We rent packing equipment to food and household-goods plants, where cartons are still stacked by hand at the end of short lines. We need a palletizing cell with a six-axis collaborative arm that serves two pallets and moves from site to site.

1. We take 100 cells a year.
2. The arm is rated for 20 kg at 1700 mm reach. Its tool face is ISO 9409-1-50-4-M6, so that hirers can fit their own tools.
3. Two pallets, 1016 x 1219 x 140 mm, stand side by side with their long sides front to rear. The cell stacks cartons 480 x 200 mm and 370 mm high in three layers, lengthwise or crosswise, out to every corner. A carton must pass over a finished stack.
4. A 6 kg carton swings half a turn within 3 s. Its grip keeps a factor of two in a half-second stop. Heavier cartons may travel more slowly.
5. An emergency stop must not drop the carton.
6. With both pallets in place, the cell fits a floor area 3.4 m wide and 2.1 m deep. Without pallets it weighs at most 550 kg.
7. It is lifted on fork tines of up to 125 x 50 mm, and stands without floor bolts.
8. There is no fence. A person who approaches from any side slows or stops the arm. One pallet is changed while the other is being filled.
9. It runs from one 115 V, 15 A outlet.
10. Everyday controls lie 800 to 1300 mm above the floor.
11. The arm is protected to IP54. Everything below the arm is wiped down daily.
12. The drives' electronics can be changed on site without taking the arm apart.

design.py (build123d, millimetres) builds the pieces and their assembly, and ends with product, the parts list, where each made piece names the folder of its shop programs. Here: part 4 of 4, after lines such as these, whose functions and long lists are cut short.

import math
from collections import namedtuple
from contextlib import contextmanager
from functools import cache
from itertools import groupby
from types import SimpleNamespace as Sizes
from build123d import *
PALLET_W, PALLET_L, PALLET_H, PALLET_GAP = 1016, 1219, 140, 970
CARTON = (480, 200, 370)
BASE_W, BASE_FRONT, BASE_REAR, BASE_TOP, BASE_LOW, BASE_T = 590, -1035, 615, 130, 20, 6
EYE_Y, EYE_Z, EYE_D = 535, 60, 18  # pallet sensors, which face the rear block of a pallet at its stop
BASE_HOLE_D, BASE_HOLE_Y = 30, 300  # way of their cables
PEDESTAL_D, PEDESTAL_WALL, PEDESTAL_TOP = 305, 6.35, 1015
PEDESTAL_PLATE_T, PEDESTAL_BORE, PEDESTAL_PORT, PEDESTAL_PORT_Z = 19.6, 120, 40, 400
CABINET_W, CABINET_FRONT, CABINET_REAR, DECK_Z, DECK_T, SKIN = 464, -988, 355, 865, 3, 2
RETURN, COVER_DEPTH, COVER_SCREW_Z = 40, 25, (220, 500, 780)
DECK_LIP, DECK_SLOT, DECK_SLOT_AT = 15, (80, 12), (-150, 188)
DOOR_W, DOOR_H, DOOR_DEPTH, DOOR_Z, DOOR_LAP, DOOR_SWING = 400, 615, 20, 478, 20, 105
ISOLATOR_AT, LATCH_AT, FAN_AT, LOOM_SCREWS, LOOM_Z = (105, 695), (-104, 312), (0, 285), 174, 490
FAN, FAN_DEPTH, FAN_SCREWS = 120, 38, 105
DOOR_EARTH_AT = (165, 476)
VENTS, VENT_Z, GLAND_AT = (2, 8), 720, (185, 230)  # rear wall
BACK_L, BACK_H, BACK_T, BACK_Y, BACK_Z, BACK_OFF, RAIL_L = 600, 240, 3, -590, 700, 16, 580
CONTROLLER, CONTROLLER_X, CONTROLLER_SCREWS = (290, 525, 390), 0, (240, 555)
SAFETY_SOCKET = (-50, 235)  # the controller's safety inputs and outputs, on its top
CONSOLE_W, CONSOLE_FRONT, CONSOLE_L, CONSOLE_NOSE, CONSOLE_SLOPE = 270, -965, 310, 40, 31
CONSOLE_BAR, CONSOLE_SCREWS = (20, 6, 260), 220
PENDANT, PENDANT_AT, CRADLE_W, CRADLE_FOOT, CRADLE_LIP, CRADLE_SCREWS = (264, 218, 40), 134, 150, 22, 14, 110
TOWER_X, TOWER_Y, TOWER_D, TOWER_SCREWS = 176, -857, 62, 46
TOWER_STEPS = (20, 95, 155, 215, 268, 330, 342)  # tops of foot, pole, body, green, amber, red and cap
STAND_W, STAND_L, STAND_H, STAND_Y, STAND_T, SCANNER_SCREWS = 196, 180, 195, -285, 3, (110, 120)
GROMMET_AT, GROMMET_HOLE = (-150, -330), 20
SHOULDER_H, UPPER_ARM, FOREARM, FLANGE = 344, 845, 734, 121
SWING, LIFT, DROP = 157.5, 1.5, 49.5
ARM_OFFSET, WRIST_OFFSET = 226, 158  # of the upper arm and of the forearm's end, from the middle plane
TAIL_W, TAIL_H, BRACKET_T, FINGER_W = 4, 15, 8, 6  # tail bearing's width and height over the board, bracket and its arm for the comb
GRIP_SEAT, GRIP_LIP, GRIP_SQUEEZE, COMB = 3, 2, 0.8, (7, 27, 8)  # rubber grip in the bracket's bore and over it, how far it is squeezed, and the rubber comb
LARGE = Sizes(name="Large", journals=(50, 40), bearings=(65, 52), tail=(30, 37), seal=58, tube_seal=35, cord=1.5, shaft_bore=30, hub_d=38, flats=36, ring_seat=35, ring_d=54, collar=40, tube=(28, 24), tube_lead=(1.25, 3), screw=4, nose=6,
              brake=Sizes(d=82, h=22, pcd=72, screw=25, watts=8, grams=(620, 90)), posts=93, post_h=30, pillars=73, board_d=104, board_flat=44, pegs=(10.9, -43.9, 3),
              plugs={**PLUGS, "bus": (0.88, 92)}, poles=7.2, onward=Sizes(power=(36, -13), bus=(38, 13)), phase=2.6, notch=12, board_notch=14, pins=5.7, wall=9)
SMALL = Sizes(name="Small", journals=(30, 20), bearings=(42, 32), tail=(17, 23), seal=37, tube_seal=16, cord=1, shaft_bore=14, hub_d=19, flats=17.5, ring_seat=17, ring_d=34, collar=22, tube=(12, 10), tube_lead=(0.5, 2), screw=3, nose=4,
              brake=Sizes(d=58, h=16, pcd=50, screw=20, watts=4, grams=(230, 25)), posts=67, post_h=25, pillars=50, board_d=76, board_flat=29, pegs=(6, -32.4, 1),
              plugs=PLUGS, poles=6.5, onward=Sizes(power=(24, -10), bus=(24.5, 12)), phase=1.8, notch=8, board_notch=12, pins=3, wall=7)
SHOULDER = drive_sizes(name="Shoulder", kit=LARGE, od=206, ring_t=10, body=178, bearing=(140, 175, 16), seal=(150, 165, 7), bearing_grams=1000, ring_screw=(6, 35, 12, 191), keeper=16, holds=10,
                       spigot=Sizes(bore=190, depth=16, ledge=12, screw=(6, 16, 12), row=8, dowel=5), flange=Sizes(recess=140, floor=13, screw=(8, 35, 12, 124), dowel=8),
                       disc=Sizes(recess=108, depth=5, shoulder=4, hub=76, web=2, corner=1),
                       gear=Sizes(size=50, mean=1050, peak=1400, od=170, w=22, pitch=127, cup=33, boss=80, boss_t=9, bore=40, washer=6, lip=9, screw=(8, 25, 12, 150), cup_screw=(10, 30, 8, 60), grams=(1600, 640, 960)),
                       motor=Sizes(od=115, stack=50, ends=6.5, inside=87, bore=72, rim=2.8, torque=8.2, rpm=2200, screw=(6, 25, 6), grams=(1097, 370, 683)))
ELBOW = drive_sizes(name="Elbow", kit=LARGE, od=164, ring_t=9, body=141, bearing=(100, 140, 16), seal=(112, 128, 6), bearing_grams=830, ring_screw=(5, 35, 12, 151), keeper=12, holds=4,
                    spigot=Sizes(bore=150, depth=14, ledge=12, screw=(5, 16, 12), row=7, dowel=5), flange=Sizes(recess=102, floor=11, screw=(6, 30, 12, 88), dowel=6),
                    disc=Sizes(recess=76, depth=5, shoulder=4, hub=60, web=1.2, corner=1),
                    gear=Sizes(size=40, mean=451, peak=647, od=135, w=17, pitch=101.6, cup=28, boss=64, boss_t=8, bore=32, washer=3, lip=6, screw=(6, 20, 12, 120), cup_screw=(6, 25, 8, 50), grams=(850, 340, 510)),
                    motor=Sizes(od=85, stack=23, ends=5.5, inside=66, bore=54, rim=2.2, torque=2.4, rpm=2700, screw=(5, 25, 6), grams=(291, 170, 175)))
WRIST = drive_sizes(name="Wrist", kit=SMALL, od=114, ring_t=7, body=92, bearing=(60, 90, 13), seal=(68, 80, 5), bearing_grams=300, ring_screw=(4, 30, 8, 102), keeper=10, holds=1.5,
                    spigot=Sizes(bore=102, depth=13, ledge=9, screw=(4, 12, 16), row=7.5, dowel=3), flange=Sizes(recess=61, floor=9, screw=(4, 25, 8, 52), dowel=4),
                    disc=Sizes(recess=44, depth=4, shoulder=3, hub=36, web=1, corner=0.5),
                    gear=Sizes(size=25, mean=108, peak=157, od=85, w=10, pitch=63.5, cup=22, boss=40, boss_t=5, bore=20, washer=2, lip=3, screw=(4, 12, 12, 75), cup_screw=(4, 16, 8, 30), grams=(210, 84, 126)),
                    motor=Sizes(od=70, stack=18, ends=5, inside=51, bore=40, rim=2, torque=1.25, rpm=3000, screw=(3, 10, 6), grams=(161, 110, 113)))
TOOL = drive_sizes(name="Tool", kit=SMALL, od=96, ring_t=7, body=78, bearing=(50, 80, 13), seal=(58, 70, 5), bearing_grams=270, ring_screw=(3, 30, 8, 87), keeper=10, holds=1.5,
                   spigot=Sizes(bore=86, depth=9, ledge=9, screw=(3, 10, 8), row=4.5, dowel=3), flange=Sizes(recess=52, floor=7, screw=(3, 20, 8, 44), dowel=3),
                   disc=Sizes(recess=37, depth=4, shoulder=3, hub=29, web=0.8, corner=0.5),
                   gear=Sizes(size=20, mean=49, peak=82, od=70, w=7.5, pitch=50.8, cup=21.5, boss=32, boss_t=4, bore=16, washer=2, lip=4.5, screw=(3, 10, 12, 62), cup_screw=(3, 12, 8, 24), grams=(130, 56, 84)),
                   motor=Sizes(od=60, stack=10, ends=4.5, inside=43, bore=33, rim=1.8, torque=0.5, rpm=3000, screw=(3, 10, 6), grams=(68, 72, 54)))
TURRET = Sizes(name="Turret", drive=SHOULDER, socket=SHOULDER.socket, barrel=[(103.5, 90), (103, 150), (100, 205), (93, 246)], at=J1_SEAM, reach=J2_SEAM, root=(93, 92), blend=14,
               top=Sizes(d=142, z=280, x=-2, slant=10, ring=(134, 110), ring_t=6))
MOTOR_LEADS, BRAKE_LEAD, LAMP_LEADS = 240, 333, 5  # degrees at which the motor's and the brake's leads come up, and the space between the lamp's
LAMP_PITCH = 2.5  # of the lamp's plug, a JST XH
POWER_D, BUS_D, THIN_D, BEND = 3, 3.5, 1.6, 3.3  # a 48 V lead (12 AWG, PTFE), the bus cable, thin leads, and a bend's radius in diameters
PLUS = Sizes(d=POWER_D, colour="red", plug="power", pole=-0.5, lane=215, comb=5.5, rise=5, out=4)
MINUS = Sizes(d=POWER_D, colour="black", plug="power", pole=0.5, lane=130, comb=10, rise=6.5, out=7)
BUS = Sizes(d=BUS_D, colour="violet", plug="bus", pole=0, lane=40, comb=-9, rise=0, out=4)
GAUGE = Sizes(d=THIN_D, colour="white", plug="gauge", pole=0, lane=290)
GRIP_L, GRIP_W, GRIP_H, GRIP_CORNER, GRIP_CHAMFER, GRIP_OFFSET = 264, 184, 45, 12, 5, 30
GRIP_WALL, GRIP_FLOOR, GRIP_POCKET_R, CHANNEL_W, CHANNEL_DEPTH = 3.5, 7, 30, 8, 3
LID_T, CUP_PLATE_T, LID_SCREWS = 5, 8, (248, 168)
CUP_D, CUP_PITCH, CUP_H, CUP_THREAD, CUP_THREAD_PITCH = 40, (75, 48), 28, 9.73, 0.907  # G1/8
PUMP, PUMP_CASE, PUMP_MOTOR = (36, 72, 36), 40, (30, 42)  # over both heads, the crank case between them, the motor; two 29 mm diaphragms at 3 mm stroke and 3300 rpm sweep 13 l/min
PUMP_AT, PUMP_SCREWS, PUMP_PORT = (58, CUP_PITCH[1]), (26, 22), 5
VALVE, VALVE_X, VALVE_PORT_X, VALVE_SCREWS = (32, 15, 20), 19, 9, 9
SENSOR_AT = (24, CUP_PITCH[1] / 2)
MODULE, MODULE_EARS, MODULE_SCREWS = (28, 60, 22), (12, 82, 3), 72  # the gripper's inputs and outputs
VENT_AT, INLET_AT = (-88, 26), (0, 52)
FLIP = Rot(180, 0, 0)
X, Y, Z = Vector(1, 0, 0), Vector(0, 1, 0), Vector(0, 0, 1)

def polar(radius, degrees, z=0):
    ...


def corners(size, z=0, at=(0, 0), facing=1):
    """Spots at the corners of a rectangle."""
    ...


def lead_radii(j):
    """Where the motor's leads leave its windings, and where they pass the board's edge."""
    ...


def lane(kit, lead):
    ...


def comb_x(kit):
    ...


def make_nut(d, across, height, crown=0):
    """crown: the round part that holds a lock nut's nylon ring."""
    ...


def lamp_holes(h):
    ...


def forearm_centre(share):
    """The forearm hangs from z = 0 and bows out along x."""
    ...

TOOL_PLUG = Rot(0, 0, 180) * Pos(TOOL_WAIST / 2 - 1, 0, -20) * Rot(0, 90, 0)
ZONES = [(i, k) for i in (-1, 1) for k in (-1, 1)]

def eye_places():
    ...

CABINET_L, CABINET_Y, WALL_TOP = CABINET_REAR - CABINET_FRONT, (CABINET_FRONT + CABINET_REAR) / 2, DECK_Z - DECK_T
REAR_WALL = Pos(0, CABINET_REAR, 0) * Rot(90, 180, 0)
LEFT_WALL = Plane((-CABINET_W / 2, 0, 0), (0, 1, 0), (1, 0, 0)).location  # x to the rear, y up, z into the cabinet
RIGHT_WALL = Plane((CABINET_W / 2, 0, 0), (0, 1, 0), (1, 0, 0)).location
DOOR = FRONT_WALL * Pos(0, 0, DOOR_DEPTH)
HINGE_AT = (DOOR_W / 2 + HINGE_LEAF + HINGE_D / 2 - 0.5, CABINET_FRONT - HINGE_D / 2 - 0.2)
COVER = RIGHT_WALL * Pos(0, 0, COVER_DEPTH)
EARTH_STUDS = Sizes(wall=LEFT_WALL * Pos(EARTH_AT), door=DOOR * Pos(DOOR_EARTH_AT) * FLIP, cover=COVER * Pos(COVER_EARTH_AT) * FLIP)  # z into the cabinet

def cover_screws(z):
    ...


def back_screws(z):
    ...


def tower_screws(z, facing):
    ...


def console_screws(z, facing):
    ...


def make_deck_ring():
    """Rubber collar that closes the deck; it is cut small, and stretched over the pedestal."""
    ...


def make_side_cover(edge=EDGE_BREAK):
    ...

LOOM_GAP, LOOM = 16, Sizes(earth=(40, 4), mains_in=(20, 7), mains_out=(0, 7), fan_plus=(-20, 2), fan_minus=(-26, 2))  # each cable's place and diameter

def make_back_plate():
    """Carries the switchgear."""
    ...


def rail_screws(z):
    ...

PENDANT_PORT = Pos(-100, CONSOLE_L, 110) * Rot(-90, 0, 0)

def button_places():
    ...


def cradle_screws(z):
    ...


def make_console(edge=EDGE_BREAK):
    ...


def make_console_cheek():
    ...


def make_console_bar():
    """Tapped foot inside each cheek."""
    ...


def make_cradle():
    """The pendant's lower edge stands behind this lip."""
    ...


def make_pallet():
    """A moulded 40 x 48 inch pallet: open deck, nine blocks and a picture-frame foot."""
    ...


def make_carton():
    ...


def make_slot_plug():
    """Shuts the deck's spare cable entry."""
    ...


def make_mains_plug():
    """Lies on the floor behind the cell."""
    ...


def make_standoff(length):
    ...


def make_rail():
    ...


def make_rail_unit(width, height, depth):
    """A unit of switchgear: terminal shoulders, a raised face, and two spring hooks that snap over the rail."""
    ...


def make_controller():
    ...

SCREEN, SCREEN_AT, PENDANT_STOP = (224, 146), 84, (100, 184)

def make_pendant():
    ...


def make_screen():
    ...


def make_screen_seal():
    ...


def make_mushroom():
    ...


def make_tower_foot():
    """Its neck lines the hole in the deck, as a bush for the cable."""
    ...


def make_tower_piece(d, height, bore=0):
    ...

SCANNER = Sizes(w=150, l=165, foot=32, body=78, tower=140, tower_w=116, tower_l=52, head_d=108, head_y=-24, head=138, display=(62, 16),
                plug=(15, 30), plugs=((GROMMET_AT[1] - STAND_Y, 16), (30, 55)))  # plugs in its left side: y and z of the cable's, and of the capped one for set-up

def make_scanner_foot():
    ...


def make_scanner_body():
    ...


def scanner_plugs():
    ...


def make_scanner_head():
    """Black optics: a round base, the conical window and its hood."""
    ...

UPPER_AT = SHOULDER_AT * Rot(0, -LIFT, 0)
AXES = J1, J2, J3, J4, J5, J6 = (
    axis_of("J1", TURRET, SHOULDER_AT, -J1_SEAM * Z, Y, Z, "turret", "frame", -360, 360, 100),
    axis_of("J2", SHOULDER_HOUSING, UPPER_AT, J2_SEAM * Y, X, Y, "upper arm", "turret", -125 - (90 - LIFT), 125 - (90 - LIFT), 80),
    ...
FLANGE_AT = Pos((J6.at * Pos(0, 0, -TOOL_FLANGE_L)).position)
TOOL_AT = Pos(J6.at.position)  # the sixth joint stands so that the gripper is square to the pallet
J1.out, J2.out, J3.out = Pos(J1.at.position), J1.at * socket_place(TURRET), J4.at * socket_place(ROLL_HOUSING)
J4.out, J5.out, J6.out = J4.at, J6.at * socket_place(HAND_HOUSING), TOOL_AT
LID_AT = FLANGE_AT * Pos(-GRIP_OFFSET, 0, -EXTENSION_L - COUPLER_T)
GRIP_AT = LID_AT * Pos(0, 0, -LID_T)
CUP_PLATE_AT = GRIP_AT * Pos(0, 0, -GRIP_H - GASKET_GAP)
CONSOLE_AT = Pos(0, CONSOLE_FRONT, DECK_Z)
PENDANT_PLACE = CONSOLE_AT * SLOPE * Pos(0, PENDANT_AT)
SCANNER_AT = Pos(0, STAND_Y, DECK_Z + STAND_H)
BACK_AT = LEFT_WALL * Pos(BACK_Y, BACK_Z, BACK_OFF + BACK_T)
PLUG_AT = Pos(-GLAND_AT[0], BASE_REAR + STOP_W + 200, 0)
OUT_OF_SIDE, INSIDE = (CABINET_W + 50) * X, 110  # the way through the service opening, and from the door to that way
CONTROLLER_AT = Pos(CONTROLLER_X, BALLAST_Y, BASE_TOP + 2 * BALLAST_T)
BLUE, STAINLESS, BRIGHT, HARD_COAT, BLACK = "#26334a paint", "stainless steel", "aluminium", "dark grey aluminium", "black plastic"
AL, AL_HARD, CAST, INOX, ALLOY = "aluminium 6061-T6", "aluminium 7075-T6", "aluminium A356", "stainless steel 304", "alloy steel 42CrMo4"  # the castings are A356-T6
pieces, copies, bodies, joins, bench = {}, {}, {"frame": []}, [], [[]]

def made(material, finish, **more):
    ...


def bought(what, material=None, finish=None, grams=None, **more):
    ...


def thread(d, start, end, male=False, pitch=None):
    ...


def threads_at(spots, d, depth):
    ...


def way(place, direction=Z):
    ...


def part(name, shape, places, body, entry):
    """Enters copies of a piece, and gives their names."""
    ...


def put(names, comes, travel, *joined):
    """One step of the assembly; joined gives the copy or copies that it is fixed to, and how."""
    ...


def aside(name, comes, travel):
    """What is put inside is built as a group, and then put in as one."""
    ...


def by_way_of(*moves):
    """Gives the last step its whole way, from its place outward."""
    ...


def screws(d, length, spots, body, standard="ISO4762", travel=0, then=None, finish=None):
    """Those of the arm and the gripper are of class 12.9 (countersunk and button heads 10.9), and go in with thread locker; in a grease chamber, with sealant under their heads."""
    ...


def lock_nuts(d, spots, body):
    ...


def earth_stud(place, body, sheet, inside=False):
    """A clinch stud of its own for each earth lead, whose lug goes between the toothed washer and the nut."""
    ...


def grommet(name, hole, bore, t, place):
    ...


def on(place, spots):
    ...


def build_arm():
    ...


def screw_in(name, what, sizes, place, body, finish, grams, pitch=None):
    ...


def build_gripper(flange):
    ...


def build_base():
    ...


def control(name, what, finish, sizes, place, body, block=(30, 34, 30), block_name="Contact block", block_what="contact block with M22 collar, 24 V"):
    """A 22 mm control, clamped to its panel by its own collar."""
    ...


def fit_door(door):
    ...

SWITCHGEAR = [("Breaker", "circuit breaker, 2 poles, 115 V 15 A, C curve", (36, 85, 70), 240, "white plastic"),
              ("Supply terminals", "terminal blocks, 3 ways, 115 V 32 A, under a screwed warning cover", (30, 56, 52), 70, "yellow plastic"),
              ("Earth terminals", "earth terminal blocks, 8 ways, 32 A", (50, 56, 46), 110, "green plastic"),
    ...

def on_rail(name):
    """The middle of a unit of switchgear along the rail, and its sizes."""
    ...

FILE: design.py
def build_controls(shell, deck):
    put(part("Standoff M6x16", make_standoff(BACK_OFF), on(LEFT_WALL, back_screws(0)), "frame", bought(f"STANDOFF M6x{BACK_OFF}")), -X, 25, shell, "press")
    put(part("Standoff M6x25", make_standoff(COVER_DEPTH), on(RIGHT_WALL, cover_screws(-SKIN)), "frame", bought(f"STANDOFF M6x{COVER_DEPTH}")), -X, 35, shell, "press")
    earth_stud(EARTH_STUDS.wall, "frame", shell)
    with aside("back plate", X, 300):
        put(part("Back plate", make_back_plate(), BACK_AT, "frame", made("galvanised steel DX51D", "zinc steel")), X, 10)
        rail = put(part("Rail", make_rail(), BACK_AT, "frame", bought(f"mounting rail EN 60715, 35 x 7.5, {RAIL_L} long", "steel", "zinc steel", 180)), X, 10)
        for name, what, size, grams, colour in SWITCHGEAR[::-1]:
            put(part(name.split("-")[0], make_rail_unit(*size), BACK_AT * Pos(on_rail(name)[0], 0), "frame", bought(what, "PA6", colour, grams)), X, 15, rail, "snap")
        screws(5, 12, on(BACK_AT, rail_screws(1)), "frame", "ISO7380")
        lock_nuts(5, [BACK_AT * s * FLIP for s in rail_screws(-BACK_T)], "frame")
    screws(6, 12, on(LEFT_WALL, back_screws(BACK_OFF + BACK_T)), "frame", "ISO7380")
    put(part("Arm controller", make_controller(), CONTROLLER_AT, "frame",
             bought("robot controller with fan, 115 V in, switched on and off by the pendant's power key, 48 V bus of 30 A (50 A for 2 s) with braking resistor, 24 V 4 A logic, 24 V 2 A for the brakes, 24 V 2 A for sensors, each with electronic fuse, CAN, "
                    "two-channel safety inputs for protective stop and reduced speed, safe limits of speed and zone, and safety outputs for the arm's zone", "steel", "dark grey paint", 13000)), X, 420)
    by_way_of(20 * Z, 420 * X)
    screws(8, 16, on(CONTROLLER_AT, corners(CONTROLLER_SCREWS, 3)), "frame", travel=40, then=OUT_OF_SIDE)
    gland = REAR_WALL * Pos(GLAND_AT)
    screw_in("Cord gland", "cable gland M20 with cord grip, cable 8 to 12", (20, 9, 24, 26, 10.2), gland, "frame", BLACK, 14, 1.5)
    put(part("Gland nut", make_nut(20, 26, 5), gland * Pos(0, 0, -SKIN - 5), "frame", bought("lock nut M20 x 1.5", "PA6", BLACK, 3, threads=[thread(20, (0, 0, 0), (0, 0, 5), False, 1.5)])), -Y, 20)
    by_way_of(-70 * Y, OUT_OF_SIDE)
    for eye in eye_places():
        screw_in("Pallet sensor", "photoelectric sensor M18, diffuse with background suppression, 250 mm, 24 V", (EYE_D, 40, 24, 8, 0), eye, "frame", BLACK, 40, 1)
        put(part("Sensor nut", make_nut(EYE_D, 24, 4), eye * Pos(0, 0, -BASE_T - 4), "frame", bought("panel nut M18 x 1", "brass", "nickel", 6, threads=[thread(EYE_D, (0, 0, 0), (0, 0, 4), False, 1)])), way(eye, -Z), 45)
    put(part("Deck ring", make_deck_ring(), Pos(0, 0, DECK_Z), "frame", made("rubber NBR", "black rubber")), Z, 170, deck, "glue")
    put(part("Slot plug", make_slot_plug(), Pos(*DECK_SLOT_AT, DECK_Z), "frame", bought("push-in blind rubber grommet for a slot {} x {}".format(*DECK_SLOT), "rubber NBR", "black rubber", 9)), Z, 15)
    grommet("Deck grommet", GROMMET_HOLE, 9, DECK_T, Pos(*GROMMET_AT, DECK_Z))
    with aside("console", Z, 30):
        white = made(INOX, "#ececec paint")
        console = put(part("Console", make_console(), CONSOLE_AT, "frame", white), Z, 10)
        for side in (-1, 1):
            cheek = put(part("Console cheek", make_console_cheek(), CONSOLE_AT * Plane((side * (CONSOLE_W - SKIN) / 2, 0, 0), Y, X).location, "frame", white), side * X, 10, console, "weld")
            put(part("Console bar", make_console_bar(), CONSOLE_AT * Pos(side * (CONSOLE_W / 2 - SKIN - CONSOLE_BAR[0] / 2), CONSOLE_L / 2), "frame", white), -Z, 20, cheek, "weld")
        flush = (30, 9, 23, 3)
        for place, (name, finish, sizes) in zip(on(CONSOLE_AT, button_places()), [("Emergency stop", "red", (30, 14, 40, 12)), ("Blue button", "blue", flush), ("Green button", "green", flush), ("Red button", "red", flush),
                                                                                  ("Green button", "green", flush), ("Red button", "red", flush), ("Amber button", "#f0a020", flush), ("Red button", "red", flush)]):
            front, collar = control(name, f"{name.lower()}, 22 mm, 24 V" + ", lit" * (sizes is flush), f"{finish} plastic", sizes, place, "frame")
            put(front, way(place), 25)
            put(collar, way(place, -Z), 25)
        cradle = put(part("Cradle", make_cradle(), PENDANT_PLACE, "frame", made(INOX, STAINLESS)), way(PENDANT_PLACE), 10)
        screws(4, 10, on(PENDANT_PLACE, cradle_screws(SKIN)), "frame", "ISO7380")
        lock_nuts(4, [PENDANT_PLACE * s * FLIP for s in cradle_screws(-SKIN)], "frame")
        grommet("Console grommet", GROMMET_HOLE, 9, SKIN, CONSOLE_AT * PENDANT_PORT)
    screws(5, 10, console_screws(WALL_TOP, -1), "frame", "ISO7380", 70, OUT_OF_SIDE)
    what = "teach pendant, 10 inch touch screen with emergency stop and power key, 24 V 15 W"
    pendant = put(part("Pendant", make_pendant(), PENDANT_PLACE, "frame", bought(what, "PC-ABS", BLACK, 650))
                  + part("Pendant screen", make_screen(), PENDANT_PLACE * Pos(0, SCREEN_AT, PENDANT[2]), "frame", bought(what, "glass", "#b5daf5 plastic", 80))
                  + part("Pendant seal", make_screen_seal(), PENDANT_PLACE * Pos(0, SCREEN_AT, PENDANT[2]), "frame", bought(what, "silicone", "black rubber", 50))
                  + part("Pendant stop", make_mushroom(), PENDANT_PLACE * Pos(*PENDANT_STOP, PENDANT[2]), "frame", bought(what, "PC", "red plastic", 20)), way(PENDANT_PLACE, Y), 40)
    joins.extend([pendant[0], other[0], "rests"] for other in (console, cradle))
    for side in (-1, 1):
        at, what = Pos(side * TOWER_X, TOWER_Y, DECK_Z), "stack light 62 mm on a pole, red, amber and green, 24 V 6 W"
        tower = part("Stack light foot", make_tower_foot(), at, "frame", bought(what, "PA6", BLACK, 60, threads=threads_at(tower_screws(0, -1), 4, 9)))
        for (name, d, bore, finish), low, high in zip([("pole", 25, 14, BRIGHT), ("body", TOWER_D - 2, 0, BLACK), ("green lamp", TOWER_D, 0, "#14b04a plastic"), ("amber lamp", TOWER_D, 0, "#e07818 plastic"),
                                                       ("red lamp", TOWER_D, 0, "#7c1018 plastic"), ("cap", TOWER_D, 0, "#3a3a3e plastic")], TOWER_STEPS, TOWER_STEPS[1:]):
            tower += part(f"Stack light {name}", make_tower_piece(d, high - low, bore), at * Pos(0, 0, low), "frame", bought(what, "aluminium" if bore else "PC", finish, high - low + 15))
        put(tower, Z, 20)
        screws(4, 10, on(at, tower_screws(-DECK_T, -1)), "frame", "ISO7380", 70, OUT_OF_SIDE)
    with aside("side cover", X, 40):
        earth_stud(EARTH_STUDS.cover, "frame", put(part("Side cover", make_side_cover(), COVER, "frame", made(INOX, STAINLESS)), X, 10))
    screws(6, 12, on(RIGHT_WALL, cover_screws(COVER_DEPTH)), "frame", "ISO7380")


def build_scanner():
    what = "safety laser scanner, 24 V 12 W, 8 m, with a pair of safety outputs each for a stop field and a slow field, and field sets chosen by two pairs of inputs"
    put(part("Scanner foot", make_scanner_foot(), SCANNER_AT, "frame", bought(what, "aluminium", "black paint", 600, threads=threads_at(corners(SCANNER_SCREWS, 0, facing=-1), 5, 12)))
        + part("Scanner body", make_scanner_body(), SCANNER_AT, "frame", bought(what, "aluminium", "#f2d515 paint", 1100))
        + part("Scanner head", make_scanner_head(), SCANNER_AT * Pos(0, SCANNER.head_y), "frame", bought(what, "PC", BLACK, 600))
        + part("Scanner plug", make_tower_piece(*SCANNER.plug), on(SCANNER_AT, scanner_plugs()), "frame", bought(what, "PA6", BLACK, 12)), -Y, 200)
    screws(5, 12, on(SCANNER_AT, corners(SCANNER_SCREWS, -STAND_T, facing=-1)), "frame", travel=30, then=-STAND_L * Y)


def build_cell():
    shell, door, deck = build_base()
    fit_door(door)
    build_controls(shell, deck)
    build_gripper(build_arm())
    build_scanner()
    places = [Pos(side * (PALLET_GAP + PALLET_W) / 2, 0) for side in (-1, 1)]
    put(part("Pallet", make_pallet(), places, "frame", bought("plastic pallet 1016 x 1219", "HDPE", "#2c2d2f plastic", 14000, prop=True)), -Y, 1300)
    put(part("Mains plug", make_mains_plug(), PLUG_AT, "frame", bought("mains plug NEMA 5-15P, 115 V 15 A", "PVC", BLACK, 70)), Z, 10)
    put(part("Carton", make_carton(), CUP_PLATE_AT * Pos(0, 0, -CUP_PLATE_T - CUP_H - CARTON[2]), "tool", bought("filled carton {} x {} x {}".format(*CARTON), "card", "#b98650 paint", 8000, prop=True)), -Y, 300)


# ================================================================ cables
def stops(body, place, *points):
    return [(body, (place * Pos(p)).position) for p in points]


def cable(d, colour, corner_points):
    """A cable along straight runs, with a round bend at each corner."""
    points = [p for _, p in corner_points]
    ways = [(b - a).normalized() for a, b in zip(points, points[1:])]
    leads = [0] + [BEND * d * math.tan(math.radians(a.get_angle(b)) / 2) for a, b in zip(ways, ways[1:])] + [0]
    fits = [min(1, ((b - a).length - 0.2) / max(leads[k] + leads[k + 1], 0.1)) for k, (a, b) in enumerate(zip(points, points[1:]))]
    run = [(corner_points[0][0], points[0], ways[0])]
    for k, (body, p) in enumerate(corner_points[1:-1], 1):
        lead = leads[k] * min(fits[k - 1:k + 1])
        run += [(body, p - ways[k - 1] * lead, ways[k - 1]), (body, p + ways[k] * lead, ways[k])] if lead > 0.5 else [(body, p, ways[k])]
    run.append((corner_points[-1][0], points[-1], ways[-1]))
    return {"d": d, "finish": f"{colour} rubber", "through": [[body, [round(v, 2) for v in p], [round(v, 4) for v in w]] for body, p, w in run]}


def plug_spot(kit, name):
    share, angle = kit.plugs[name]
    return polar(share * kit.board_d / 2, angle)


def arch(axis, d, start, plug, rise=0):
    """Up from a point, over the bracket in a U, and down into an upright plug."""
    top = axis.j.bracket_top + BEND * d + rise
    return stops(axis.carrier, axis.at, (start.X, start.Y, top), (plug.X, plug.Y, top), (plug.X, plug.Y, axis.j.board_top))


def tube_way(axis, lead, start=0):
    """From the output side through the cable tube, in which it twists, and through the grip to the board."""
    j, spot = axis.j, lane(axis.j.kit, lead)
    plug = plug_spot(j.kit, lead.plug) + lead.pole * j.kit.poles * X
    return stops(axis.output, axis.at, spot + start * Z) + stops(axis.carrier, axis.at, spot + j.tube_end * Z) + arch(axis, lead.d, spot, plug, GRIP_LIP)


def branch_way(axis, lead, toward):
    """From an onward plug through the comb, down past the board's flat edge and the motor, and out through the branch."""
    j, k, aim = axis.j, axis.j.kit, (axis.at.inverse() * Pos(toward)).position
    comb, beside = Vector(comb_x(k), lead.comb), Vector(j.motor_d / 2 + lead.out, lead.comb)
    plug = Vector(getattr(k.onward, lead.plug)) + lead.pole * k.poles * Y
    past_motor = [beside + (j.brake_z + 4) * Z] * (aim.Z < j.brake_z)  # a branch that lies behind the motor is reached in one sweep
    return arch(axis, lead.d, comb, plug, lead.rise)[::-1] + stops(axis.carrier, axis.at, comb + (j.board_z - 2) * Z, *past_motor, (beside.X, aim.Y, aim.Z))


def harness(lead, source):
    """One of the three leads that go from board to board."""
    ways = {axis.name: tube_way(axis, lead) for axis in (J1, J2, J3, J5)}
    middle = (UPPER_AT * Pos(UPPER_ARM / 2, ARM_OFFSET + 10 + lead.comb, 0)).position
    riser = ways["J1"][0][1]
    bow = stops("forearm", J4.at, *[forearm_centre(k / 8) + lane(SMALL, lead) for k in range(1, 9)])
    runs = [source + stops("frame", Pos(), behind_port(lead), (lead.comb, riser.Y, PEDESTAL_PORT_Z), (riser.X, riser.Y, PEDESTAL_TOP)) + ways["J1"],
            branch_way(J2, lead, middle) + branch_way(J3, lead, middle)[::-1],
            branch_way(J5, lead, bow[-1][1]) + bow[::-1] + tube_way(J4, lead, -20),
            *[branch_way(axis, lead, ways[name][0][1]) + ways[name] for axis, name in ((J1, "J2"), (J4, "J3"), (J6, "J5"))]]
    return [cable(lead.d, lead.colour, run) for run in runs]


def behind_port(lead):
    return Vector(lead.comb, -PEDESTAL_D / 2 - 60, PEDESTAL_PORT_Z)


def joint_leads(axis):
    """Motor, brake and torque sensor to their board. All stay inside the motor housing's diameter or the board's, so that the wired drive passes its seat."""
    j, k, leads = axis.j, axis.j.kit, []
    root, edge = lead_radii(j)
    for pin, colour in enumerate(("brown", "black", "grey"), -1):
        across = polar(-pin * (k.phase + 0.4), MOTOR_LEADS + 90)
        low, high = polar(root, MOTOR_LEADS) + across, polar(edge, MOTOR_LEADS) + across
        start = stops(axis.carrier, axis.at, low + (j.stack_end + j.motor.ends) * Z, low + j.motor_end * Z, high + j.brake_z * Z)
        leads.append(cable(k.phase, colour, start + arch(axis, k.phase, high, plug_spot(k, "motor") + pin * k.pins * X, (pin + 1) * (k.phase + 0.4))))
    brake, coil = polar((k.board_flat + 3) / math.cos(math.radians(BRAKE_LEAD)), BRAKE_LEAD), j.brake_end - 5
    face, pad, spot = j.bearing_z + j.disc.depth - 1.2 - THIN_D / 2, polar(j.disc.recess / 2 - 4, GAUGE.lane), lane(k, GAUGE)
    return [*leads,
            cable(THIN_D, "blue", stops(axis.carrier, axis.at, polar(k.brake.d / 2, BRAKE_LEAD, coil), brake + coil * Z) + arch(axis, THIN_D, brake, plug_spot(k, "brake"), -BRACKET_T)),
            cable(THIN_D, GAUGE.colour, stops(axis.output, axis.at, pad + face * Z, spot + face * Z) + tube_way(axis, GAUGE, j.tube_z))]


def hand_leads():
    floor, socket, gland = GRIP_AT * Pos(0, 0, GRIP_FLOOR - GRIP_H), TOOL_AT * TOOL_PLUG, LID_AT * Pos(INLET_AT)
    lamp_plug, (side, end, top) = plug_spot(LARGE, "lamp"), (MODULE[0] / 2, MODULE[1] / 2, MODULE[2])
    leads = [cable(BUS_D, "black", stops("tool", socket, (0, 0, -8)) + stops("tool", J6.at, lane(SMALL, BUS) + TOOL_PLUG.position.Z * Z) + tube_way(J6, BUS)),
             cable(4, "black", stops("tool", socket, (0, 0, 14), (0, 0, 42)) + stops("tool", gland, (0, 0, 60)) + stops("tool", floor, (*INLET_AT, 14), (INLET_AT[0], end, 14)))]
    for colour, off, hole in zip(("red", "white", "black"), (1, 0, -1), lamp_holes(TURRET)):
        leads.append(cable(THIN_D, colour, stops("turret", J1.at * hole, (0, 0, -TURRET.top.ring_t), (0, 0, -14 + 2 * off))
                           + stops("turret", J1.at * Pos(lamp_plug), (0, LAMP_PITCH * off, SHOULDER.bracket_top + 22 + 2 * off), (0, LAMP_PITCH * off, SHOULDER.board_top))))
    for n, colour in enumerate(("red", "black")):  # from the module to each zone's pump, valve and sensor
        motor, gangway, across, level = PUMP_AT[0] + PUMP[0] / 2 + 16 + 6 * n, 7 - 4 * n, SENSOR_AT[1] + 4 * n - 2, PUMP[2] / 2
        runs = ([(side, gangway, level), (motor, gangway, level), (motor, PUMP_AT[1] - PUMP_MOTOR[0] / 2, level)],
                [(side - 4, end, 14 - 4 * n), (side - 4, 1.5 * CUP_PITCH[1] - VALVE[1] / 2, 14 - 4 * n)],
                [(side - 6, across, top), (side - 6, across, top + 6), (SENSOR_AT[0], across, top + 6), (SENSOR_AT[0], across, 18)])
        leads += [cable(THIN_D, colour, stops("tool", floor, *[(i * x, k * y, z) for x, y, z in run])) for i, k in ZONES for run in runs]
    return leads

def terminal(name, side, number=0):
    """A terminal in the top (1) or bottom (-1) of a unit of switchgear; numbers run in rows of four."""
    middle, (width, height, _) = on_rail(name)
    return (BACK_AT * Pos(middle + (number % 4 - 1.5) * width / 4.4, side * height / 2, 14 + 12 * (number // 4))).position


def socket_on_controller(number):
    return (CONTROLLER_AT * Pos(-60 + 20 * number, -180 + 60 * number, CONTROLLER[2])).position


def over(start, height, end):
    """From one upright terminal to another, by a level run."""
    return stops("frame", Pos(), start, (start.X, start.Y, height), (end.X, end.Y, height), end)


def to_door(way_in_clamp, colour, start, height, rise, *tail):
    """Along the front wall, down beside the hinge in a slack loop, and up through the clamp; tail is in the door's own frame."""
    x, d = way_in_clamp
    near, inside = HINGE_AT[0] - 70 + x / 2, CABINET_FRONT + 60
    return d, colour, (stops("frame", Pos(), start, (start.X, start.Y, height), (near, inside + 40, height), (near, inside + 40, LOOM_Z - 160))
                       + stops("door", DOOR, (x, LOOM_Z - 130, -DOOR_DEPTH - 50), (x, LOOM_Z - 60, -9), (x, LOOM_Z, -9), (x, LOOM_Z + rise, -9), *tail))


def cabinet_cables():
    gland, (earth, cover) = (REAR_WALL * Pos(GLAND_AT)).position, [(stud * Pos(0, 0, SKIN + 5)).position for stud in (EARTH_STUDS.wall, EARTH_STUDS.cover)]
    feed, low, high = terminal("Supply terminals", -1, 6), BACK_Z - 105, BACK_Z + 95
    switch, slack = Vector(*ISOLATOR_AT, -SKIN - 35), cover + (-50, 60, -350)  # the cover's earth lead hangs in a loop, so that it can be set aside
    scanner = SCANNER_AT * scanner_plugs()[0] * Pos(0, 0, SCANNER.plug[1])
    runs = [(10, "black", stops("frame", PLUG_AT, (0, 0, 14), (0, -70, 14), (0, -170, BASE_TOP + 30)) + stops("frame", Pos(), gland + 130 * Y, gland, gland - 20 * Y, (gland.X, feed.Y, gland.Z), feed)),
            (4, "green", over(terminal("Supply terminals", 1, 1), BACK_Z + 55, terminal("Earth terminals", 1, 1))),
            (4, "green", over(terminal("Earth terminals", -1, 3), low - 30, earth - 2 * Z)),
            to_door(LOOM.earth, "green", terminal("Earth terminals", -1, 2), low + 30, 60, (DOOR_EARTH_AT[0], LOOM_Z + 60, -9), Vector(*DOOR_EARTH_AT, -9) + 2 * Y),
            (4, "green", over(terminal("Earth terminals", -1, 1), low - 24, slack) + stops("frame", Pos(), (cover.X, cover.Y, slack.Z), cover - 2 * Z)),
            (4, "green", over(terminal("Earth terminals", 1, 7), high - 12, terminal("Power supply", 1, 6))),
            (4, "green", over(terminal("Earth terminals", -1, 7), low - 6, socket_on_controller(7))),
            to_door(LOOM.mains_in, "black", terminal("Supply terminals", -1, 0), low, 40, switch + (-10, -80, 0), switch + (-10, -27.5, 0)),
            to_door(LOOM.mains_out, "black", terminal("Breaker", -1, 1), low + 14, 70, switch + (-100, 0, 0), switch + (-22.5, 0, 0)),
            to_door(LOOM.fan_plus, "red", terminal("Power supply", -1, 0), low - 12, 46, (-52, LOOM_Z + 46, -9), (-52, FAN_AT[1] + FAN / 2, -9)),
            to_door(LOOM.fan_minus, "black", terminal("Power supply", -1, 1), low - 18, 40, (-46, LOOM_Z + 40, -9), (-46, FAN_AT[1] + FAN / 2, -9)),
            (5, "black", over(terminal("Breaker", 1, 3), high, terminal("Power supply", 1, 0))),
            (7, "black", over(terminal("Breaker", 1, 8), high + 10, socket_on_controller(0))),
            (4, "blue", over(terminal("Power supply", -1, 2), low + 20, terminal("Logic controller", -1, 0))),
            (4, "blue", over(terminal("Power supply", -1, 7), low + 12, terminal("Safety relay", -1, 4))),
            (3, "blue", over(terminal("Safety relay", -1, 1), low + 30, terminal("Contactor-2", -1, 0))),
            (3, "blue", over(terminal("Safety relay", -1, 10), low + 24, terminal("Contactor-1", -1, 8))),
            (2, "white", over(terminal("Safety relay", 1, 3), high - 30, terminal("Contactor-2", 1, 0))),
            (2, "white", over(terminal("Contactor-2", 1, 3), high - 40, terminal("Contactor-1", 1, 0))),
            (2, "white", over(terminal("Contactor-1", 1, 11), high - 25, terminal("Safety relay", 1, 11))),
            (3, "grey", over(terminal("Logic controller", -1, 3), low + 35, terminal("Safety relay", -1, 0))),
            (6, "grey", over(terminal("Safety relay", -1, 19), low, socket_on_controller(4))),
            (5, "grey", over(terminal("Logic controller", -1, 13), low, socket_on_controller(2))),
            (7, "orange", over(terminal("Contactor-2", -1, 14), low + 10, socket_on_controller(5))),
            (7, "orange", over(terminal("Contactor-2", 1, 5), high - 15, terminal("Contactor-1", 1, 6))),
            (7, "orange", over(terminal("Contactor-1", -1, 14), low + 20, terminal("Bus clamp", -1, 14))),
            (7, "black", over((CONTROLLER_AT * Pos(*SAFETY_SOCKET, CONTROLLER[2])).position, high + 10, Vector(*GROMMET_AT, scanner.position.Z)) + stops("frame", scanner, (0, 0, 0))),
            (6, "black", stops("frame", PENDANT_PLACE, *[(PENDANT_PORT.position.X, PENDANT[1] + k, PENDANT[2] / 2) for k in (0, 70)]) + stops("frame", CONSOLE_AT * PENDANT_PORT, (0, 0, 45), (0, 0, -60))
             + over((CONSOLE_AT * PENDANT_PORT * Pos(0, 0, -60)).position, high + 40, socket_on_controller(1))[1:])]
    # The stop and the blue reset button go to the safety relay, the amber brake release to the controller's brake rail, the others to the logic controller
    special = {0: terminal("Safety relay", 1, 0), 1: terminal("Safety relay", 1, 1), 6: socket_on_controller(3)}
    for k, place in enumerate(on(CONSOLE_AT, button_places())):
        back, below = [(place * Pos(0, 0, -SKIN - 40 - n)).position for n in (0, 14)]
        runs.append((3, "grey", [("frame", back)] + over(below, high + 14 + 4 * k, special.get(k, terminal("Logic controller", 1, k)))))
    for k, side in enumerate((-1, 1)):
        start, hole = terminal("Logic controller", -1, 6 + k), Vector(6 * side, BASE_HOLE_Y, EYE_Z)
        runs.append((5, "grey", over(terminal("Logic controller", 1, 8 + k), high + 48 * (1 - k), Vector(side * TOWER_X, TOWER_Y, DECK_Z + TOWER_STEPS[1]))))
        runs.append((4, "grey", stops("frame", Pos(), start, (start.X, start.Y, 270 + 10 * k), (start.X, hole.Y, 270 + 10 * k), (hole.X, hole.Y, 270 + 10 * k), hole, (hole.X, EYE_Y, EYE_Z))
                     + stops("frame", eye_places()[k], (0, 0, -40))))
    return [cable(*run) for run in runs]


def all_cables():
    sources = ((PLUS, terminal("Bus clamp", -1, 20), 100), (MINUS, terminal("Bus clamp", -1, 21), 106), (BUS, socket_on_controller(6), 115))
    arm = [run for lead, start, drop in sources for run in harness(lead, over(start, BACK_Z - drop, behind_port(lead))[:-1])]
    return cabinet_cables() + arm + [lead for axis in AXES for lead in joint_leads(axis)] + hand_leads()


def hinge(name, on_body, moves, place, **more):
    return {"name": name, "type": "hinge", "on": on_body, "moves": moves, "at": list(place.position), "axis": way(place), **more}


def axis_joints(axis):
    """The joint and its rotor. The first two housings ride on their outputs; the others carry them."""
    links = (axis.output, axis.carrier) if axis in (J1, J2) else (axis.carrier, axis.output)
    return [hinge(axis.name, *links, axis.at, range=axis.range), hinge(axis.rotor, axis.carrier, axis.rotor, axis.at)]


def pose(seconds, *angles):
    return {"move": {axis.name: angle for axis, angle in zip(AXES, angles)}, "seconds": seconds}


if __name__ == "__main__":
    build_cell()
    assembly = Compound(children=[
        *copies["Base pan"],  # Base pan
        *copies["Weld nut M10"],  # Weld nut M10
        *copies["Bed plate"],  # Bed plate
        *copies["Cross tube"],  # Cross tube
        *copies["Front fork pocket"],  # Front fork pocket
        *copies["Rear fork pocket"],  # Rear fork pocket
        *copies["Pallet guide"],  # Pallet guide
        *copies["Pallet stop"],  # Pallet stop
        *copies["Foot boss"],  # Foot boss
        *copies["Cabinet shell"],  # Cabinet shell
        *copies["Sill"],  # Sill
        *copies["Deck lug"],  # Deck lug
        *copies["Hinge leaf"],  # Hinge leaf
        *copies["Hinge door leaf"],  # Hinge door leaf
        *copies["Door"],  # Door
        *copies["Levelling foot 160"],  # Levelling foot 160
        *copies["Nut M16"],  # Nut M16
        *copies["Levelling foot 60"],  # Levelling foot 60
        *copies["Levelling foot 120"],  # Levelling foot 120
        *copies["Ballast plate"],  # Ballast plate
        *copies["Cap screw M10x60"],  # Cap screw M10x60
        *copies["Base grommet"],  # Base grommet
        *copies["Pedestal tube"],  # Pedestal tube
        *copies["Pedestal foot"],  # Pedestal foot
        *copies["Pedestal plate"],  # Pedestal plate
        *copies["Pedestal grommet"],  # Pedestal grommet
        *copies["Cap screw M12x35"],  # Cap screw M12x35
        *copies["Dowel 8x14"],  # Dowel 8x14
        *copies["Deck"],  # Deck
        *copies["Scanner leg"],  # Scanner leg
        *copies["Deck stud"],  # Deck stud
        *copies["Lock nut M5"],  # Lock nut M5
        *copies["Latch housing"],  # Latch housing
        *copies["Latch insert"],  # Latch insert
        *copies["Latch nut"],  # Latch nut
        *copies["Latch tongue"],  # Latch tongue
        *copies["Button screw M5x8"],  # Button screw M5x8
        *copies["Isolator plate"],  # Isolator plate
        *copies["Isolator"],  # Isolator
        *copies["Isolator handle"],  # Isolator handle
        *copies["Fan"],  # Fan
        *copies["Fan guard"],  # Fan guard
        *copies["Fan grille"],  # Fan grille
        *copies["Button screw M4x16"],  # Button screw M4x16
        *copies["Cable clamp"],  # Cable clamp
        *copies["Loom bar"],  # Loom bar
        *copies["Button screw M8x16"],  # Button screw M8x16
        *copies["Lock nut M8"],  # Lock nut M8
        *copies["Earth stud"],  # Earth stud
        *copies["Toothed washer M4"],  # Toothed washer M4
        *copies["Nut M4"],  # Nut M4
        *copies["Standoff M6x16"],  # Standoff M6x16
        *copies["Standoff M6x25"],  # Standoff M6x25
        *copies["Back plate"],  # Back plate
        *copies["Rail"],  # Rail
        *copies["Bus clamp"],  # Bus clamp
        *copies["Contactor"],  # Contactor
        *copies["Safety relay"],  # Safety relay
        *copies["Logic controller"],  # Logic controller
        *copies["Power supply"],  # Power supply
        *copies["Earth terminals"],  # Earth terminals
        *copies["Supply terminals"],  # Supply terminals
        *copies["Breaker"],  # Breaker
        *copies["Button screw M5x12"],  # Button screw M5x12
        *copies["Button screw M6x12"],  # Button screw M6x12
        *copies["Arm controller"],  # Arm controller
        *copies["Cap screw M8x16"],  # Cap screw M8x16
        *copies["Cord gland"],  # Cord gland
        *copies["Gland nut"],  # Gland nut
        *copies["Pallet sensor"],  # Pallet sensor
        *copies["Sensor nut"],  # Sensor nut
        *copies["Deck ring"],  # Deck ring
        *copies["Slot plug"],  # Slot plug
        *copies["Deck grommet"],  # Deck grommet
        *copies["Console"],  # Console
        *copies["Console cheek"],  # Console cheek
        *copies["Console bar"],  # Console bar
        *copies["Emergency stop"],  # Emergency stop
        *copies["Contact block"],  # Contact block
        *copies["Blue button"],  # Blue button
        *copies["Green button"],  # Green button
        *copies["Red button"],  # Red button
        *copies["Amber button"],  # Amber button
        *copies["Cradle"],  # Cradle
        *copies["Button screw M4x10"],  # Button screw M4x10
        *copies["Lock nut M4"],  # Lock nut M4
        *copies["Console grommet"],  # Console grommet
        *copies["Button screw M5x10"],  # Button screw M5x10
        *copies["Pendant"],  # Pendant
        *copies["Pendant screen"],  # Pendant screen
        *copies["Pendant seal"],  # Pendant seal
        *copies["Pendant stop"],  # Pendant stop
        *copies["Stack light foot"],  # Stack light foot
        *copies["Stack light pole"],  # Stack light pole
        *copies["Stack light body"],  # Stack light body
        *copies["Stack light green lamp"],  # Stack light green lamp
        *copies["Stack light amber lamp"],  # Stack light amber lamp
        *copies["Stack light red lamp"],  # Stack light red lamp
        *copies["Stack light cap"],  # Stack light cap
        *copies["Side cover"],  # Side cover
        *copies["Arm base"],  # Arm base
        *copies["Turret housing"],  # Turret housing
        *copies["Shoulder gear housing"],  # Shoulder gear housing
        *copies["O-ring 129x1.5"],  # O-ring 129x1.5
        *copies["Turret circular spline"],  # Turret circular spline
        *copies["Cap screw M8x25"],  # Cap screw M8x25
        *copies["Shoulder torque disc"],  # Shoulder torque disc
        *copies["Dowel 8x16"],  # Dowel 8x16
        *copies["Turret friction shim"],  # Turret friction shim
        *copies["Turret flexspline"],  # Turret flexspline
        *copies["Shoulder tube hub"],  # Shoulder tube hub
        *copies["Cap screw M10x30"],  # Cap screw M10x30
        *copies["Shoulder cable tube"],  # Shoulder cable tube
        *copies["Shoulder gauge ring"],  # Shoulder gauge ring
        *copies["Shoulder output bearing outer ring"],  # Shoulder output bearing outer ring
        *copies["Shoulder output bearing inner ring"],  # Shoulder output bearing inner ring
        *copies["O-ring 175x1.5"],  # O-ring 175x1.5
        *copies["Shoulder clamp ring"],  # Shoulder clamp ring
        *copies["Shaft seal 150x165"],  # Shaft seal 150x165
        *copies["Cap screw M6x16"],  # Cap screw M6x16
        *copies["Shoulder motor housing"],  # Shoulder motor housing
        *copies["Shaft seal 50x58"],  # Shaft seal 50x58
        *copies["Shoulder stator"],  # Shoulder stator
        *copies["Shoulder windings"],  # Shoulder windings
        *copies["Shoulder rotor shaft"],  # Shoulder rotor shaft
        *copies["Shaft seal 28x35"],  # Shaft seal 28x35
        *copies["Shoulder rotor"],  # Shoulder rotor
        *copies["Bearing 6810 outer ring"],  # Bearing 6810 outer ring
        *copies["Bearing 6810 inner ring"],  # Bearing 6810 inner ring
        *copies["Bearing 6808 outer ring"],  # Bearing 6808 outer ring
        *copies["Bearing 6808 inner ring"],  # Bearing 6808 inner ring
        *copies["Large wave spring"],  # Large wave spring
        *copies["Shoulder rear plate"],  # Shoulder rear plate
        *copies["Cap screw M4x20"],  # Cap screw M4x20
        *copies["Turret wave generator"],  # Turret wave generator
        *copies["Cap screw M4x12"],  # Cap screw M4x12
        *copies["Cap screw M6x25"],  # Cap screw M6x25
        *copies["Large brake"],  # Large brake
        *copies["Large brake disc"],  # Large brake disc
        *copies["Cap screw M4x25"],  # Cap screw M4x25
        *copies["Dowel 5x10"],  # Dowel 5x10
        *copies["Large motor encoder ring"],  # Large motor encoder ring
        *copies["Large motor encoder head"],  # Large motor encoder head
        *copies["Large output encoder ring"],  # Large output encoder ring
        *copies["Large output encoder head"],  # Large output encoder head
        *copies["Heat bridge"],  # Heat bridge
        *copies["Cap screw M3x25"],  # Cap screw M3x25
        *copies["Gap pad"],  # Gap pad
        *copies["Standoff M4x30"],  # Standoff M4x30
        *copies["Large drive board"],  # Large drive board
        *copies["Standoff M4x15"],  # Standoff M4x15
        *copies["Large encoder collar"],  # Large encoder collar
        *copies["Bearing 6706 outer ring"],  # Bearing 6706 outer ring
        *copies["Bearing 6706 inner ring"],  # Bearing 6706 inner ring
        *copies["Set screw M3x4"],  # Set screw M3x4
        *copies["Large tail bracket"],  # Large tail bracket
        *copies["Cable comb"],  # Cable comb
        *copies["Countersunk screw M4x16"],  # Countersunk screw M4x16
        *copies["Cap screw M6x35"],  # Cap screw M6x35
        *copies["Shoulder output flange"],  # Shoulder output flange
        *copies["Cap screw M8x35"],  # Cap screw M8x35
        *copies["Countersunk screw M6x16"],  # Countersunk screw M6x16
        *copies["Base band"],  # Base band
        *copies["Shoulder housing"],  # Shoulder housing
        *copies["Shoulder circular spline"],  # Shoulder circular spline
        *copies["Shoulder friction shim"],  # Shoulder friction shim
        *copies["Shoulder flexspline"],  # Shoulder flexspline
        *copies["Shoulder wave generator"],  # Shoulder wave generator
        *copies["Shoulder band"],  # Shoulder band
        *copies["Upper arm"],  # Upper arm
        *copies["Dowel 4x8"],  # Dowel 4x8
        *copies["Tube band"],  # Tube band
        *copies["Elbow housing"],  # Elbow housing
        *copies["Elbow gear housing"],  # Elbow gear housing
        *copies["O-ring 104x1.5"],  # O-ring 104x1.5
        *copies["Elbow circular spline"],  # Elbow circular spline
        *copies["Cap screw M6x20"],  # Cap screw M6x20
        *copies["Elbow torque disc"],  # Elbow torque disc
        *copies["Dowel 6x12"],  # Dowel 6x12
        *copies["Elbow friction shim"],  # Elbow friction shim
        *copies["Elbow flexspline"],  # Elbow flexspline
        *copies["Elbow tube hub"],  # Elbow tube hub
        *copies["Elbow cable tube"],  # Elbow cable tube
        *copies["Elbow gauge ring"],  # Elbow gauge ring
        *copies["Elbow output bearing outer ring"],  # Elbow output bearing outer ring
        *copies["Elbow output bearing inner ring"],  # Elbow output bearing inner ring
        *copies["O-ring 140x1.5"],  # O-ring 140x1.5
        *copies["Elbow clamp ring"],  # Elbow clamp ring
        *copies["Shaft seal 112x128"],  # Shaft seal 112x128
        *copies["Cap screw M5x12"],  # Cap screw M5x12
        *copies["Elbow motor housing"],  # Elbow motor housing
        *copies["Elbow stator"],  # Elbow stator
        *copies["Elbow windings"],  # Elbow windings
        *copies["Elbow rotor shaft"],  # Elbow rotor shaft
        *copies["Elbow rotor"],  # Elbow rotor
        *copies["Elbow rear plate"],  # Elbow rear plate
        *copies["Elbow wave generator"],  # Elbow wave generator
        *copies["Cap screw M5x25"],  # Cap screw M5x25
        *copies["Elbow brake"],  # Elbow brake
        *copies["Elbow brake disc"],  # Elbow brake disc
        *copies["Cap screw M5x35"],  # Cap screw M5x35
        *copies["Elbow output flange"],  # Elbow output flange
        *copies["Cap screw M6x30"],  # Cap screw M6x30
        *copies["Roll housing"],  # Roll housing
        *copies["Wrist gear housing"],  # Wrist gear housing
        *copies["O-ring 66x1"],  # O-ring 66x1
        *copies["Wrist circular spline"],  # Wrist circular spline
        *copies["Wrist torque disc"],  # Wrist torque disc
        *copies["Wrist friction shim"],  # Wrist friction shim
        *copies["Wrist flexspline"],  # Wrist flexspline
        *copies["Wrist tube hub"],  # Wrist tube hub
        *copies["Cap screw M4x16"],  # Cap screw M4x16
        *copies["Wrist cable tube"],  # Wrist cable tube
        *copies["Wrist gauge ring"],  # Wrist gauge ring
        *copies["Wrist output bearing outer ring"],  # Wrist output bearing outer ring
        *copies["Wrist output bearing inner ring"],  # Wrist output bearing inner ring
        *copies["O-ring 90x1"],  # O-ring 90x1
        *copies["Wrist clamp ring"],  # Wrist clamp ring
        *copies["Shaft seal 68x80"],  # Shaft seal 68x80
        *copies["Cap screw M4x10"],  # Cap screw M4x10
        *copies["Wrist motor housing"],  # Wrist motor housing
        *copies["Shaft seal 30x37"],  # Shaft seal 30x37
        *copies["Wrist stator"],  # Wrist stator
        *copies["Wrist windings"],  # Wrist windings
        *copies["Wrist rotor shaft"],  # Wrist rotor shaft
        *copies["Shaft seal 12x16"],  # Shaft seal 12x16
        *copies["Wrist rotor"],  # Wrist rotor
        *copies["Bearing 6806 outer ring"],  # Bearing 6806 outer ring
        *copies["Bearing 6806 inner ring"],  # Bearing 6806 inner ring
        *copies["Bearing 6804 outer ring"],  # Bearing 6804 outer ring
        *copies["Bearing 6804 inner ring"],  # Bearing 6804 inner ring
        *copies["Small wave spring"],  # Small wave spring
        *copies["Wrist rear plate"],  # Wrist rear plate
        *copies["Cap screw M3x20"],  # Cap screw M3x20
        *copies["Wrist wave generator"],  # Wrist wave generator
        *copies["Cap screw M3x10"],  # Cap screw M3x10
        *copies["Countersunk screw M3x10"],  # Countersunk screw M3x10
        *copies["Small brake"],  # Small brake
        *copies["Small brake disc"],  # Small brake disc
        *copies["Dowel 3x6"],  # Dowel 3x6
        *copies["Small motor encoder ring"],  # Small motor encoder ring
        *copies["Small motor encoder head"],  # Small motor encoder head
        *copies["Small output encoder ring"],  # Small output encoder ring
        *copies["Small output encoder head"],  # Small output encoder head
        *copies["Standoff M3x25"],  # Standoff M3x25
        *copies["Small drive board"],  # Small drive board
        *copies["Standoff M3x15"],  # Standoff M3x15
        *copies["Small encoder collar"],  # Small encoder collar
        *copies["Bearing 6703 outer ring"],  # Bearing 6703 outer ring
        *copies["Bearing 6703 inner ring"],  # Bearing 6703 inner ring
        *copies["Small tail bracket"],  # Small tail bracket
        *copies["Countersunk screw M3x12"],  # Countersunk screw M3x12
        *copies["Cap screw M4x30"],  # Cap screw M4x30
        *copies["Wrist output flange"],  # Wrist output flange
        *copies["Countersunk screw M5x16"],  # Countersunk screw M5x16
        *copies["Elbow band"],  # Elbow band
        *copies["Forearm"],  # Forearm
        *copies["Countersunk screw M4x12"],  # Countersunk screw M4x12
        *copies["Wrist band"],  # Wrist band
        *copies["Bend housing"],  # Bend housing
        *copies["Forearm band"],  # Forearm band
        *copies["Hand housing"],  # Hand housing
        *copies["Tool gear housing"],  # Tool gear housing
        *copies["O-ring 53x1"],  # O-ring 53x1
        *copies["Tool circular spline"],  # Tool circular spline
        *copies["Tool torque disc"],  # Tool torque disc
        *copies["Tool friction shim"],  # Tool friction shim
        *copies["Tool flexspline"],  # Tool flexspline
        *copies["Tool tube hub"],  # Tool tube hub
        *copies["Cap screw M3x12"],  # Cap screw M3x12
        *copies["Tool cable tube"],  # Tool cable tube
        *copies["Tool gauge ring"],  # Tool gauge ring
        *copies["Tool output bearing outer ring"],  # Tool output bearing outer ring
        *copies["Tool output bearing inner ring"],  # Tool output bearing inner ring
        *copies["O-ring 80x1"],  # O-ring 80x1
        *copies["Tool clamp ring"],  # Tool clamp ring
        *copies["Shaft seal 58x70"],  # Shaft seal 58x70
        *copies["Tool motor housing"],  # Tool motor housing
        *copies["Tool stator"],  # Tool stator
        *copies["Tool windings"],  # Tool windings
        *copies["Tool rotor shaft"],  # Tool rotor shaft
        *copies["Tool rotor"],  # Tool rotor
        *copies["Tool rear plate"],  # Tool rear plate
        *copies["Tool wave generator"],  # Tool wave generator
        *copies["Cap screw M3x30"],  # Cap screw M3x30
        *copies["Tool output flange"],  # Tool output flange
        *copies["Tool flange"],  # Tool flange
        *copies["Tool band"],  # Tool band
        *copies["End cap"],  # End cap
        *copies["Tool socket"],  # Tool socket
        *copies["Large harness grip"],  # Large harness grip
        *copies["Turret cap"],  # Turret cap
        *copies["O-ring 167x3"],  # O-ring 167x3
        *copies["Status lamp"],  # Status lamp
        *copies["Light ring"],  # Light ring
        *copies["Sealing screw M4x10"],  # Sealing screw M4x10
        *copies["Shoulder cap"],  # Shoulder cap
        *copies["O-ring 171x3"],  # O-ring 171x3
        *copies["Elbow cap"],  # Elbow cap
        *copies["O-ring 113x3"],  # O-ring 113x3
        *copies["Small harness grip"],  # Small harness grip
        *copies["Roll cap"],  # Roll cap
        *copies["O-ring 99x3"],  # O-ring 99x3
        *copies["Sealing screw M3x10"],  # Sealing screw M3x10
        *copies["Bend cap"],  # Bend cap
        *copies["O-ring 101x3"],  # O-ring 101x3
        *copies["Hand cap"],  # Hand cap
        *copies["O-ring 87x3"],  # O-ring 87x3
        *copies["Extension"],  # Extension
        *copies["Coupler"],  # Coupler
        *copies["Gripper lid"],  # Gripper lid
        *copies["Silencer"],  # Silencer
        *copies["Gripper gland"],  # Gripper gland
        *copies["Gripper body"],  # Gripper body
        *copies["Vacuum switch"],  # Vacuum switch
        *copies["Vacuum pump"],  # Vacuum pump
        *copies["Zone valve"],  # Zone valve
        *copies["Gripper module"],  # Gripper module
        *copies["Gripper gasket"],  # Gripper gasket
        *copies["Washer M5"],  # Washer M5
        *copies["Cup plate"],  # Cup plate
        *copies["Cup fitting"],  # Cup fitting
        *copies["Suction cup"],  # Suction cup
        *copies["Scanner foot"],  # Scanner foot
        *copies["Scanner body"],  # Scanner body
        *copies["Scanner head"],  # Scanner head
        *copies["Scanner plug"],  # Scanner plug
        *copies["Pallet"],  # Pallet
        *copies["Mains plug"],  # Mains plug
        *copies["Carton"],  # Carton
    ])

    product = {
        "name": "Two-pallet cobot palletizing cell",
        "yearly": 100,
        "pieces": pieces,
        "bodies": bodies,
        "joins": joins,
        "joints": [joint for axis in AXES for joint in axis_joints(axis)] + [
            hinge("door", "frame", "door", Pos(*HINGE_AT, DOOR_Z), range=[0, DOOR_SWING], after={"latch": 90}, holds_by="hand"),
            hinge("latch", "door", "latch", DOOR * Pos(LATCH_AT) * FLIP, range=[0, 90], holds_by=["Latch insert-1", "Latch housing-1"])],
        "stops": [{"joint": "door", "at": 0, "between": ["Door-1", "Cabinet shell-1"]}, {"joint": "door", "at": DOOR_SWING, "between": ["Hinge door leaf-1", "Hinge leaf-1"]},
                  *[{"joint": "latch", "at": angle, "between": ["Latch insert-1", "Latch housing-1"]} for angle in (0, 90)]],
        "couples": [{"follows": a.rotor, "drive": a.name, "ratio": a.ratio * (1 if a in (J1, J2) else -1), "between": a.cam + a.cup, "unit": True} for a in AXES],
        "drives": [{"joint": a.name, "by": a.stator + a.magnets, "rated": a.rated, "peak": a.peak, "speed": a.speed, "brake": True} for a in AXES],
        "tools": [{"on": "Tool flange-1", "at": list(FLANGE_AT.position), "payload_kg": 20}],
        # Mains, 115 V 15 A: plug, cord gland, covered supply terminals, door isolator, two-pole breaker; from there the controller and the power supply.
        #   The cell takes about 700 W over a cycle and 1700 W with the bus at 30 A; the controller holds the mean of any minute under 12 A.
        #   The isolator is for repairs. Day by day the pendant's power key switches the controller, and with it arm, gripper and scanner; the controller shuts down only with an empty gripper.
        # Earth: supply terminals, earth terminals, and from there a green lead each to the controller, the power supply and a stud in wall, door and side cover.
        # Drive bus, 48 V 30 A (50 A for 2 s): controller, two contactors in series, bus clamp, then a red and a black 12 AWG lead from board to board. Leads, plugs and planes bear the fuse's current to the last joint:
        #   XT60 on the large boards, 3.5 mm bullets (plus a socket, minus a pin) on the small ones, which pass the cable tubes. The clamp stays on the arm's side when the contactors open.
        # Arm logic, 24 V 4 A, with CAN: controller, then the violet cable from board to board, terminated in the controller and in the gripper's module. It stays on in a stop, so the vacuum holds.
        # Brake rail, 24 V 2 A (36 W taken): controller, the safety relay's delayed contacts, back to the controller, and on in the violet cable. While the amber button is held it bridges those contacts,
        #   and the joint chosen on the pendant can be moved by hand without drive power, damped by its shorted phases.
        # Cell logic, 24 V 10 A: power supply to logic controller, safety relay and fan (a red and a black lead through the door's cable clamp).
        # Each motor: its board's three-phase bridge, by a brown, a black and a grey lead (large boards 31 A rated and 45 A peak, small ones 7 A and 13 A). Each brake: its board's switch on the brake rail, by the blue lead.
        # Each torque sensor: its board's input, by the white lead through the cable tube. The two encoder heads are soldered to the board. Status lamp: the first board, by three leads.
        #   The lamp's 24 V plug is a JST XH and the sensor's 3.3 V plug a JST PH, so that they can't be swapped.
        # Each board's link bears a ripple of 0.63 times its rated current. Large: 19.5 A on six hybrid polymer cans of 4.6 A, which is 3.3 A and 0.13 W each. Small: 4.4 A on two of 2.4 A.
        # Gripper, 24 V 3 A (2.2 A taken): the sixth board, tool socket, gland, module; from there two leads to each zone's pump, vent valve and sensor.
        #   An uncovered cup leaks more than its zone's pump draws, so a zone shows vacuum only with all four cups sealed. The arm lifts when every chosen zone is at 0.5 bar or more,
        #   halts if one falls off, and leaves a carton only when all are back at room pressure.
        #   From 6 kg up the controller slows the arm, so that the grip keeps a factor of two in a half-second stop; at 20 kg it holds J1 to 24 degrees a second.
        # Emergency stop: the console's goes in two channels to the safety relay, which tells the controller to brake and half a second later drops both contactors and the brake rail; the pendant's reaches it through the controller.
        #   The blue button resets it, if the white loop through both contactors' mirror contacts is closed. A grey cable gives its state to the logic controller. The scanner has no part in this circuit.
        # Scanner, 24 V 2 A for sensors: one black cable of twelve cores to the controller's safety socket. Its slow field's pair of outputs holds the tool to 250 mm/s; its stop field's pair gives a protective stop
        #   with the drives on, and work goes on by itself when the field is clear. The controller's zone outputs choose the field set, left bay, right bay or both, and its safe limits keep the arm in that zone and off the console.
        #   So a full pallet is fetched from one bay, and the console is worked, while the arm stacks in the other. A bay's green button gives it back to the arm.
        # Other buttons, stack lights and pallet sensors: the logic controller's inputs and outputs, a grey cable each.
        "cables": all_cables(),
        "order": bench[0],
        # Each torque disc is screwed to its output flange, and their three dowel holes are drilled and reamed through both.
        "tolerances": {"together": [[f"{j.name} torque disc", f"{j.name} output flange"] for j in (SHOULDER, ELBOW, WRIST, TOOL)]},
        "show": [pose(1.2, 0, -35, 15, 0, 20, -45), pose(1.7, -70, -60, 45, 20, 15, 135), pose(1.7, 180 - 2 * SWING, -35, 15, 0, 20, 2 * SWING), pose(1.2, 180 - 2 * SWING, 0, 0, 0, 0, 2 * SWING),
                 {"light": True, "seconds": 0.6}],
        "beside": ["Pallet-1", "Pallet-2"],  # they stand loose in their bays, where a pallet truck leaves them
        # The mass is an estimate: 79 kg of arm, 5 of gripper and extension, and the cabinet with its ballast and controller.
        "spec": {"grams": 450000, "volts": 115, "watts": 1700, "mates": [["Tool flange-1", "PCD 50"]]},
    }
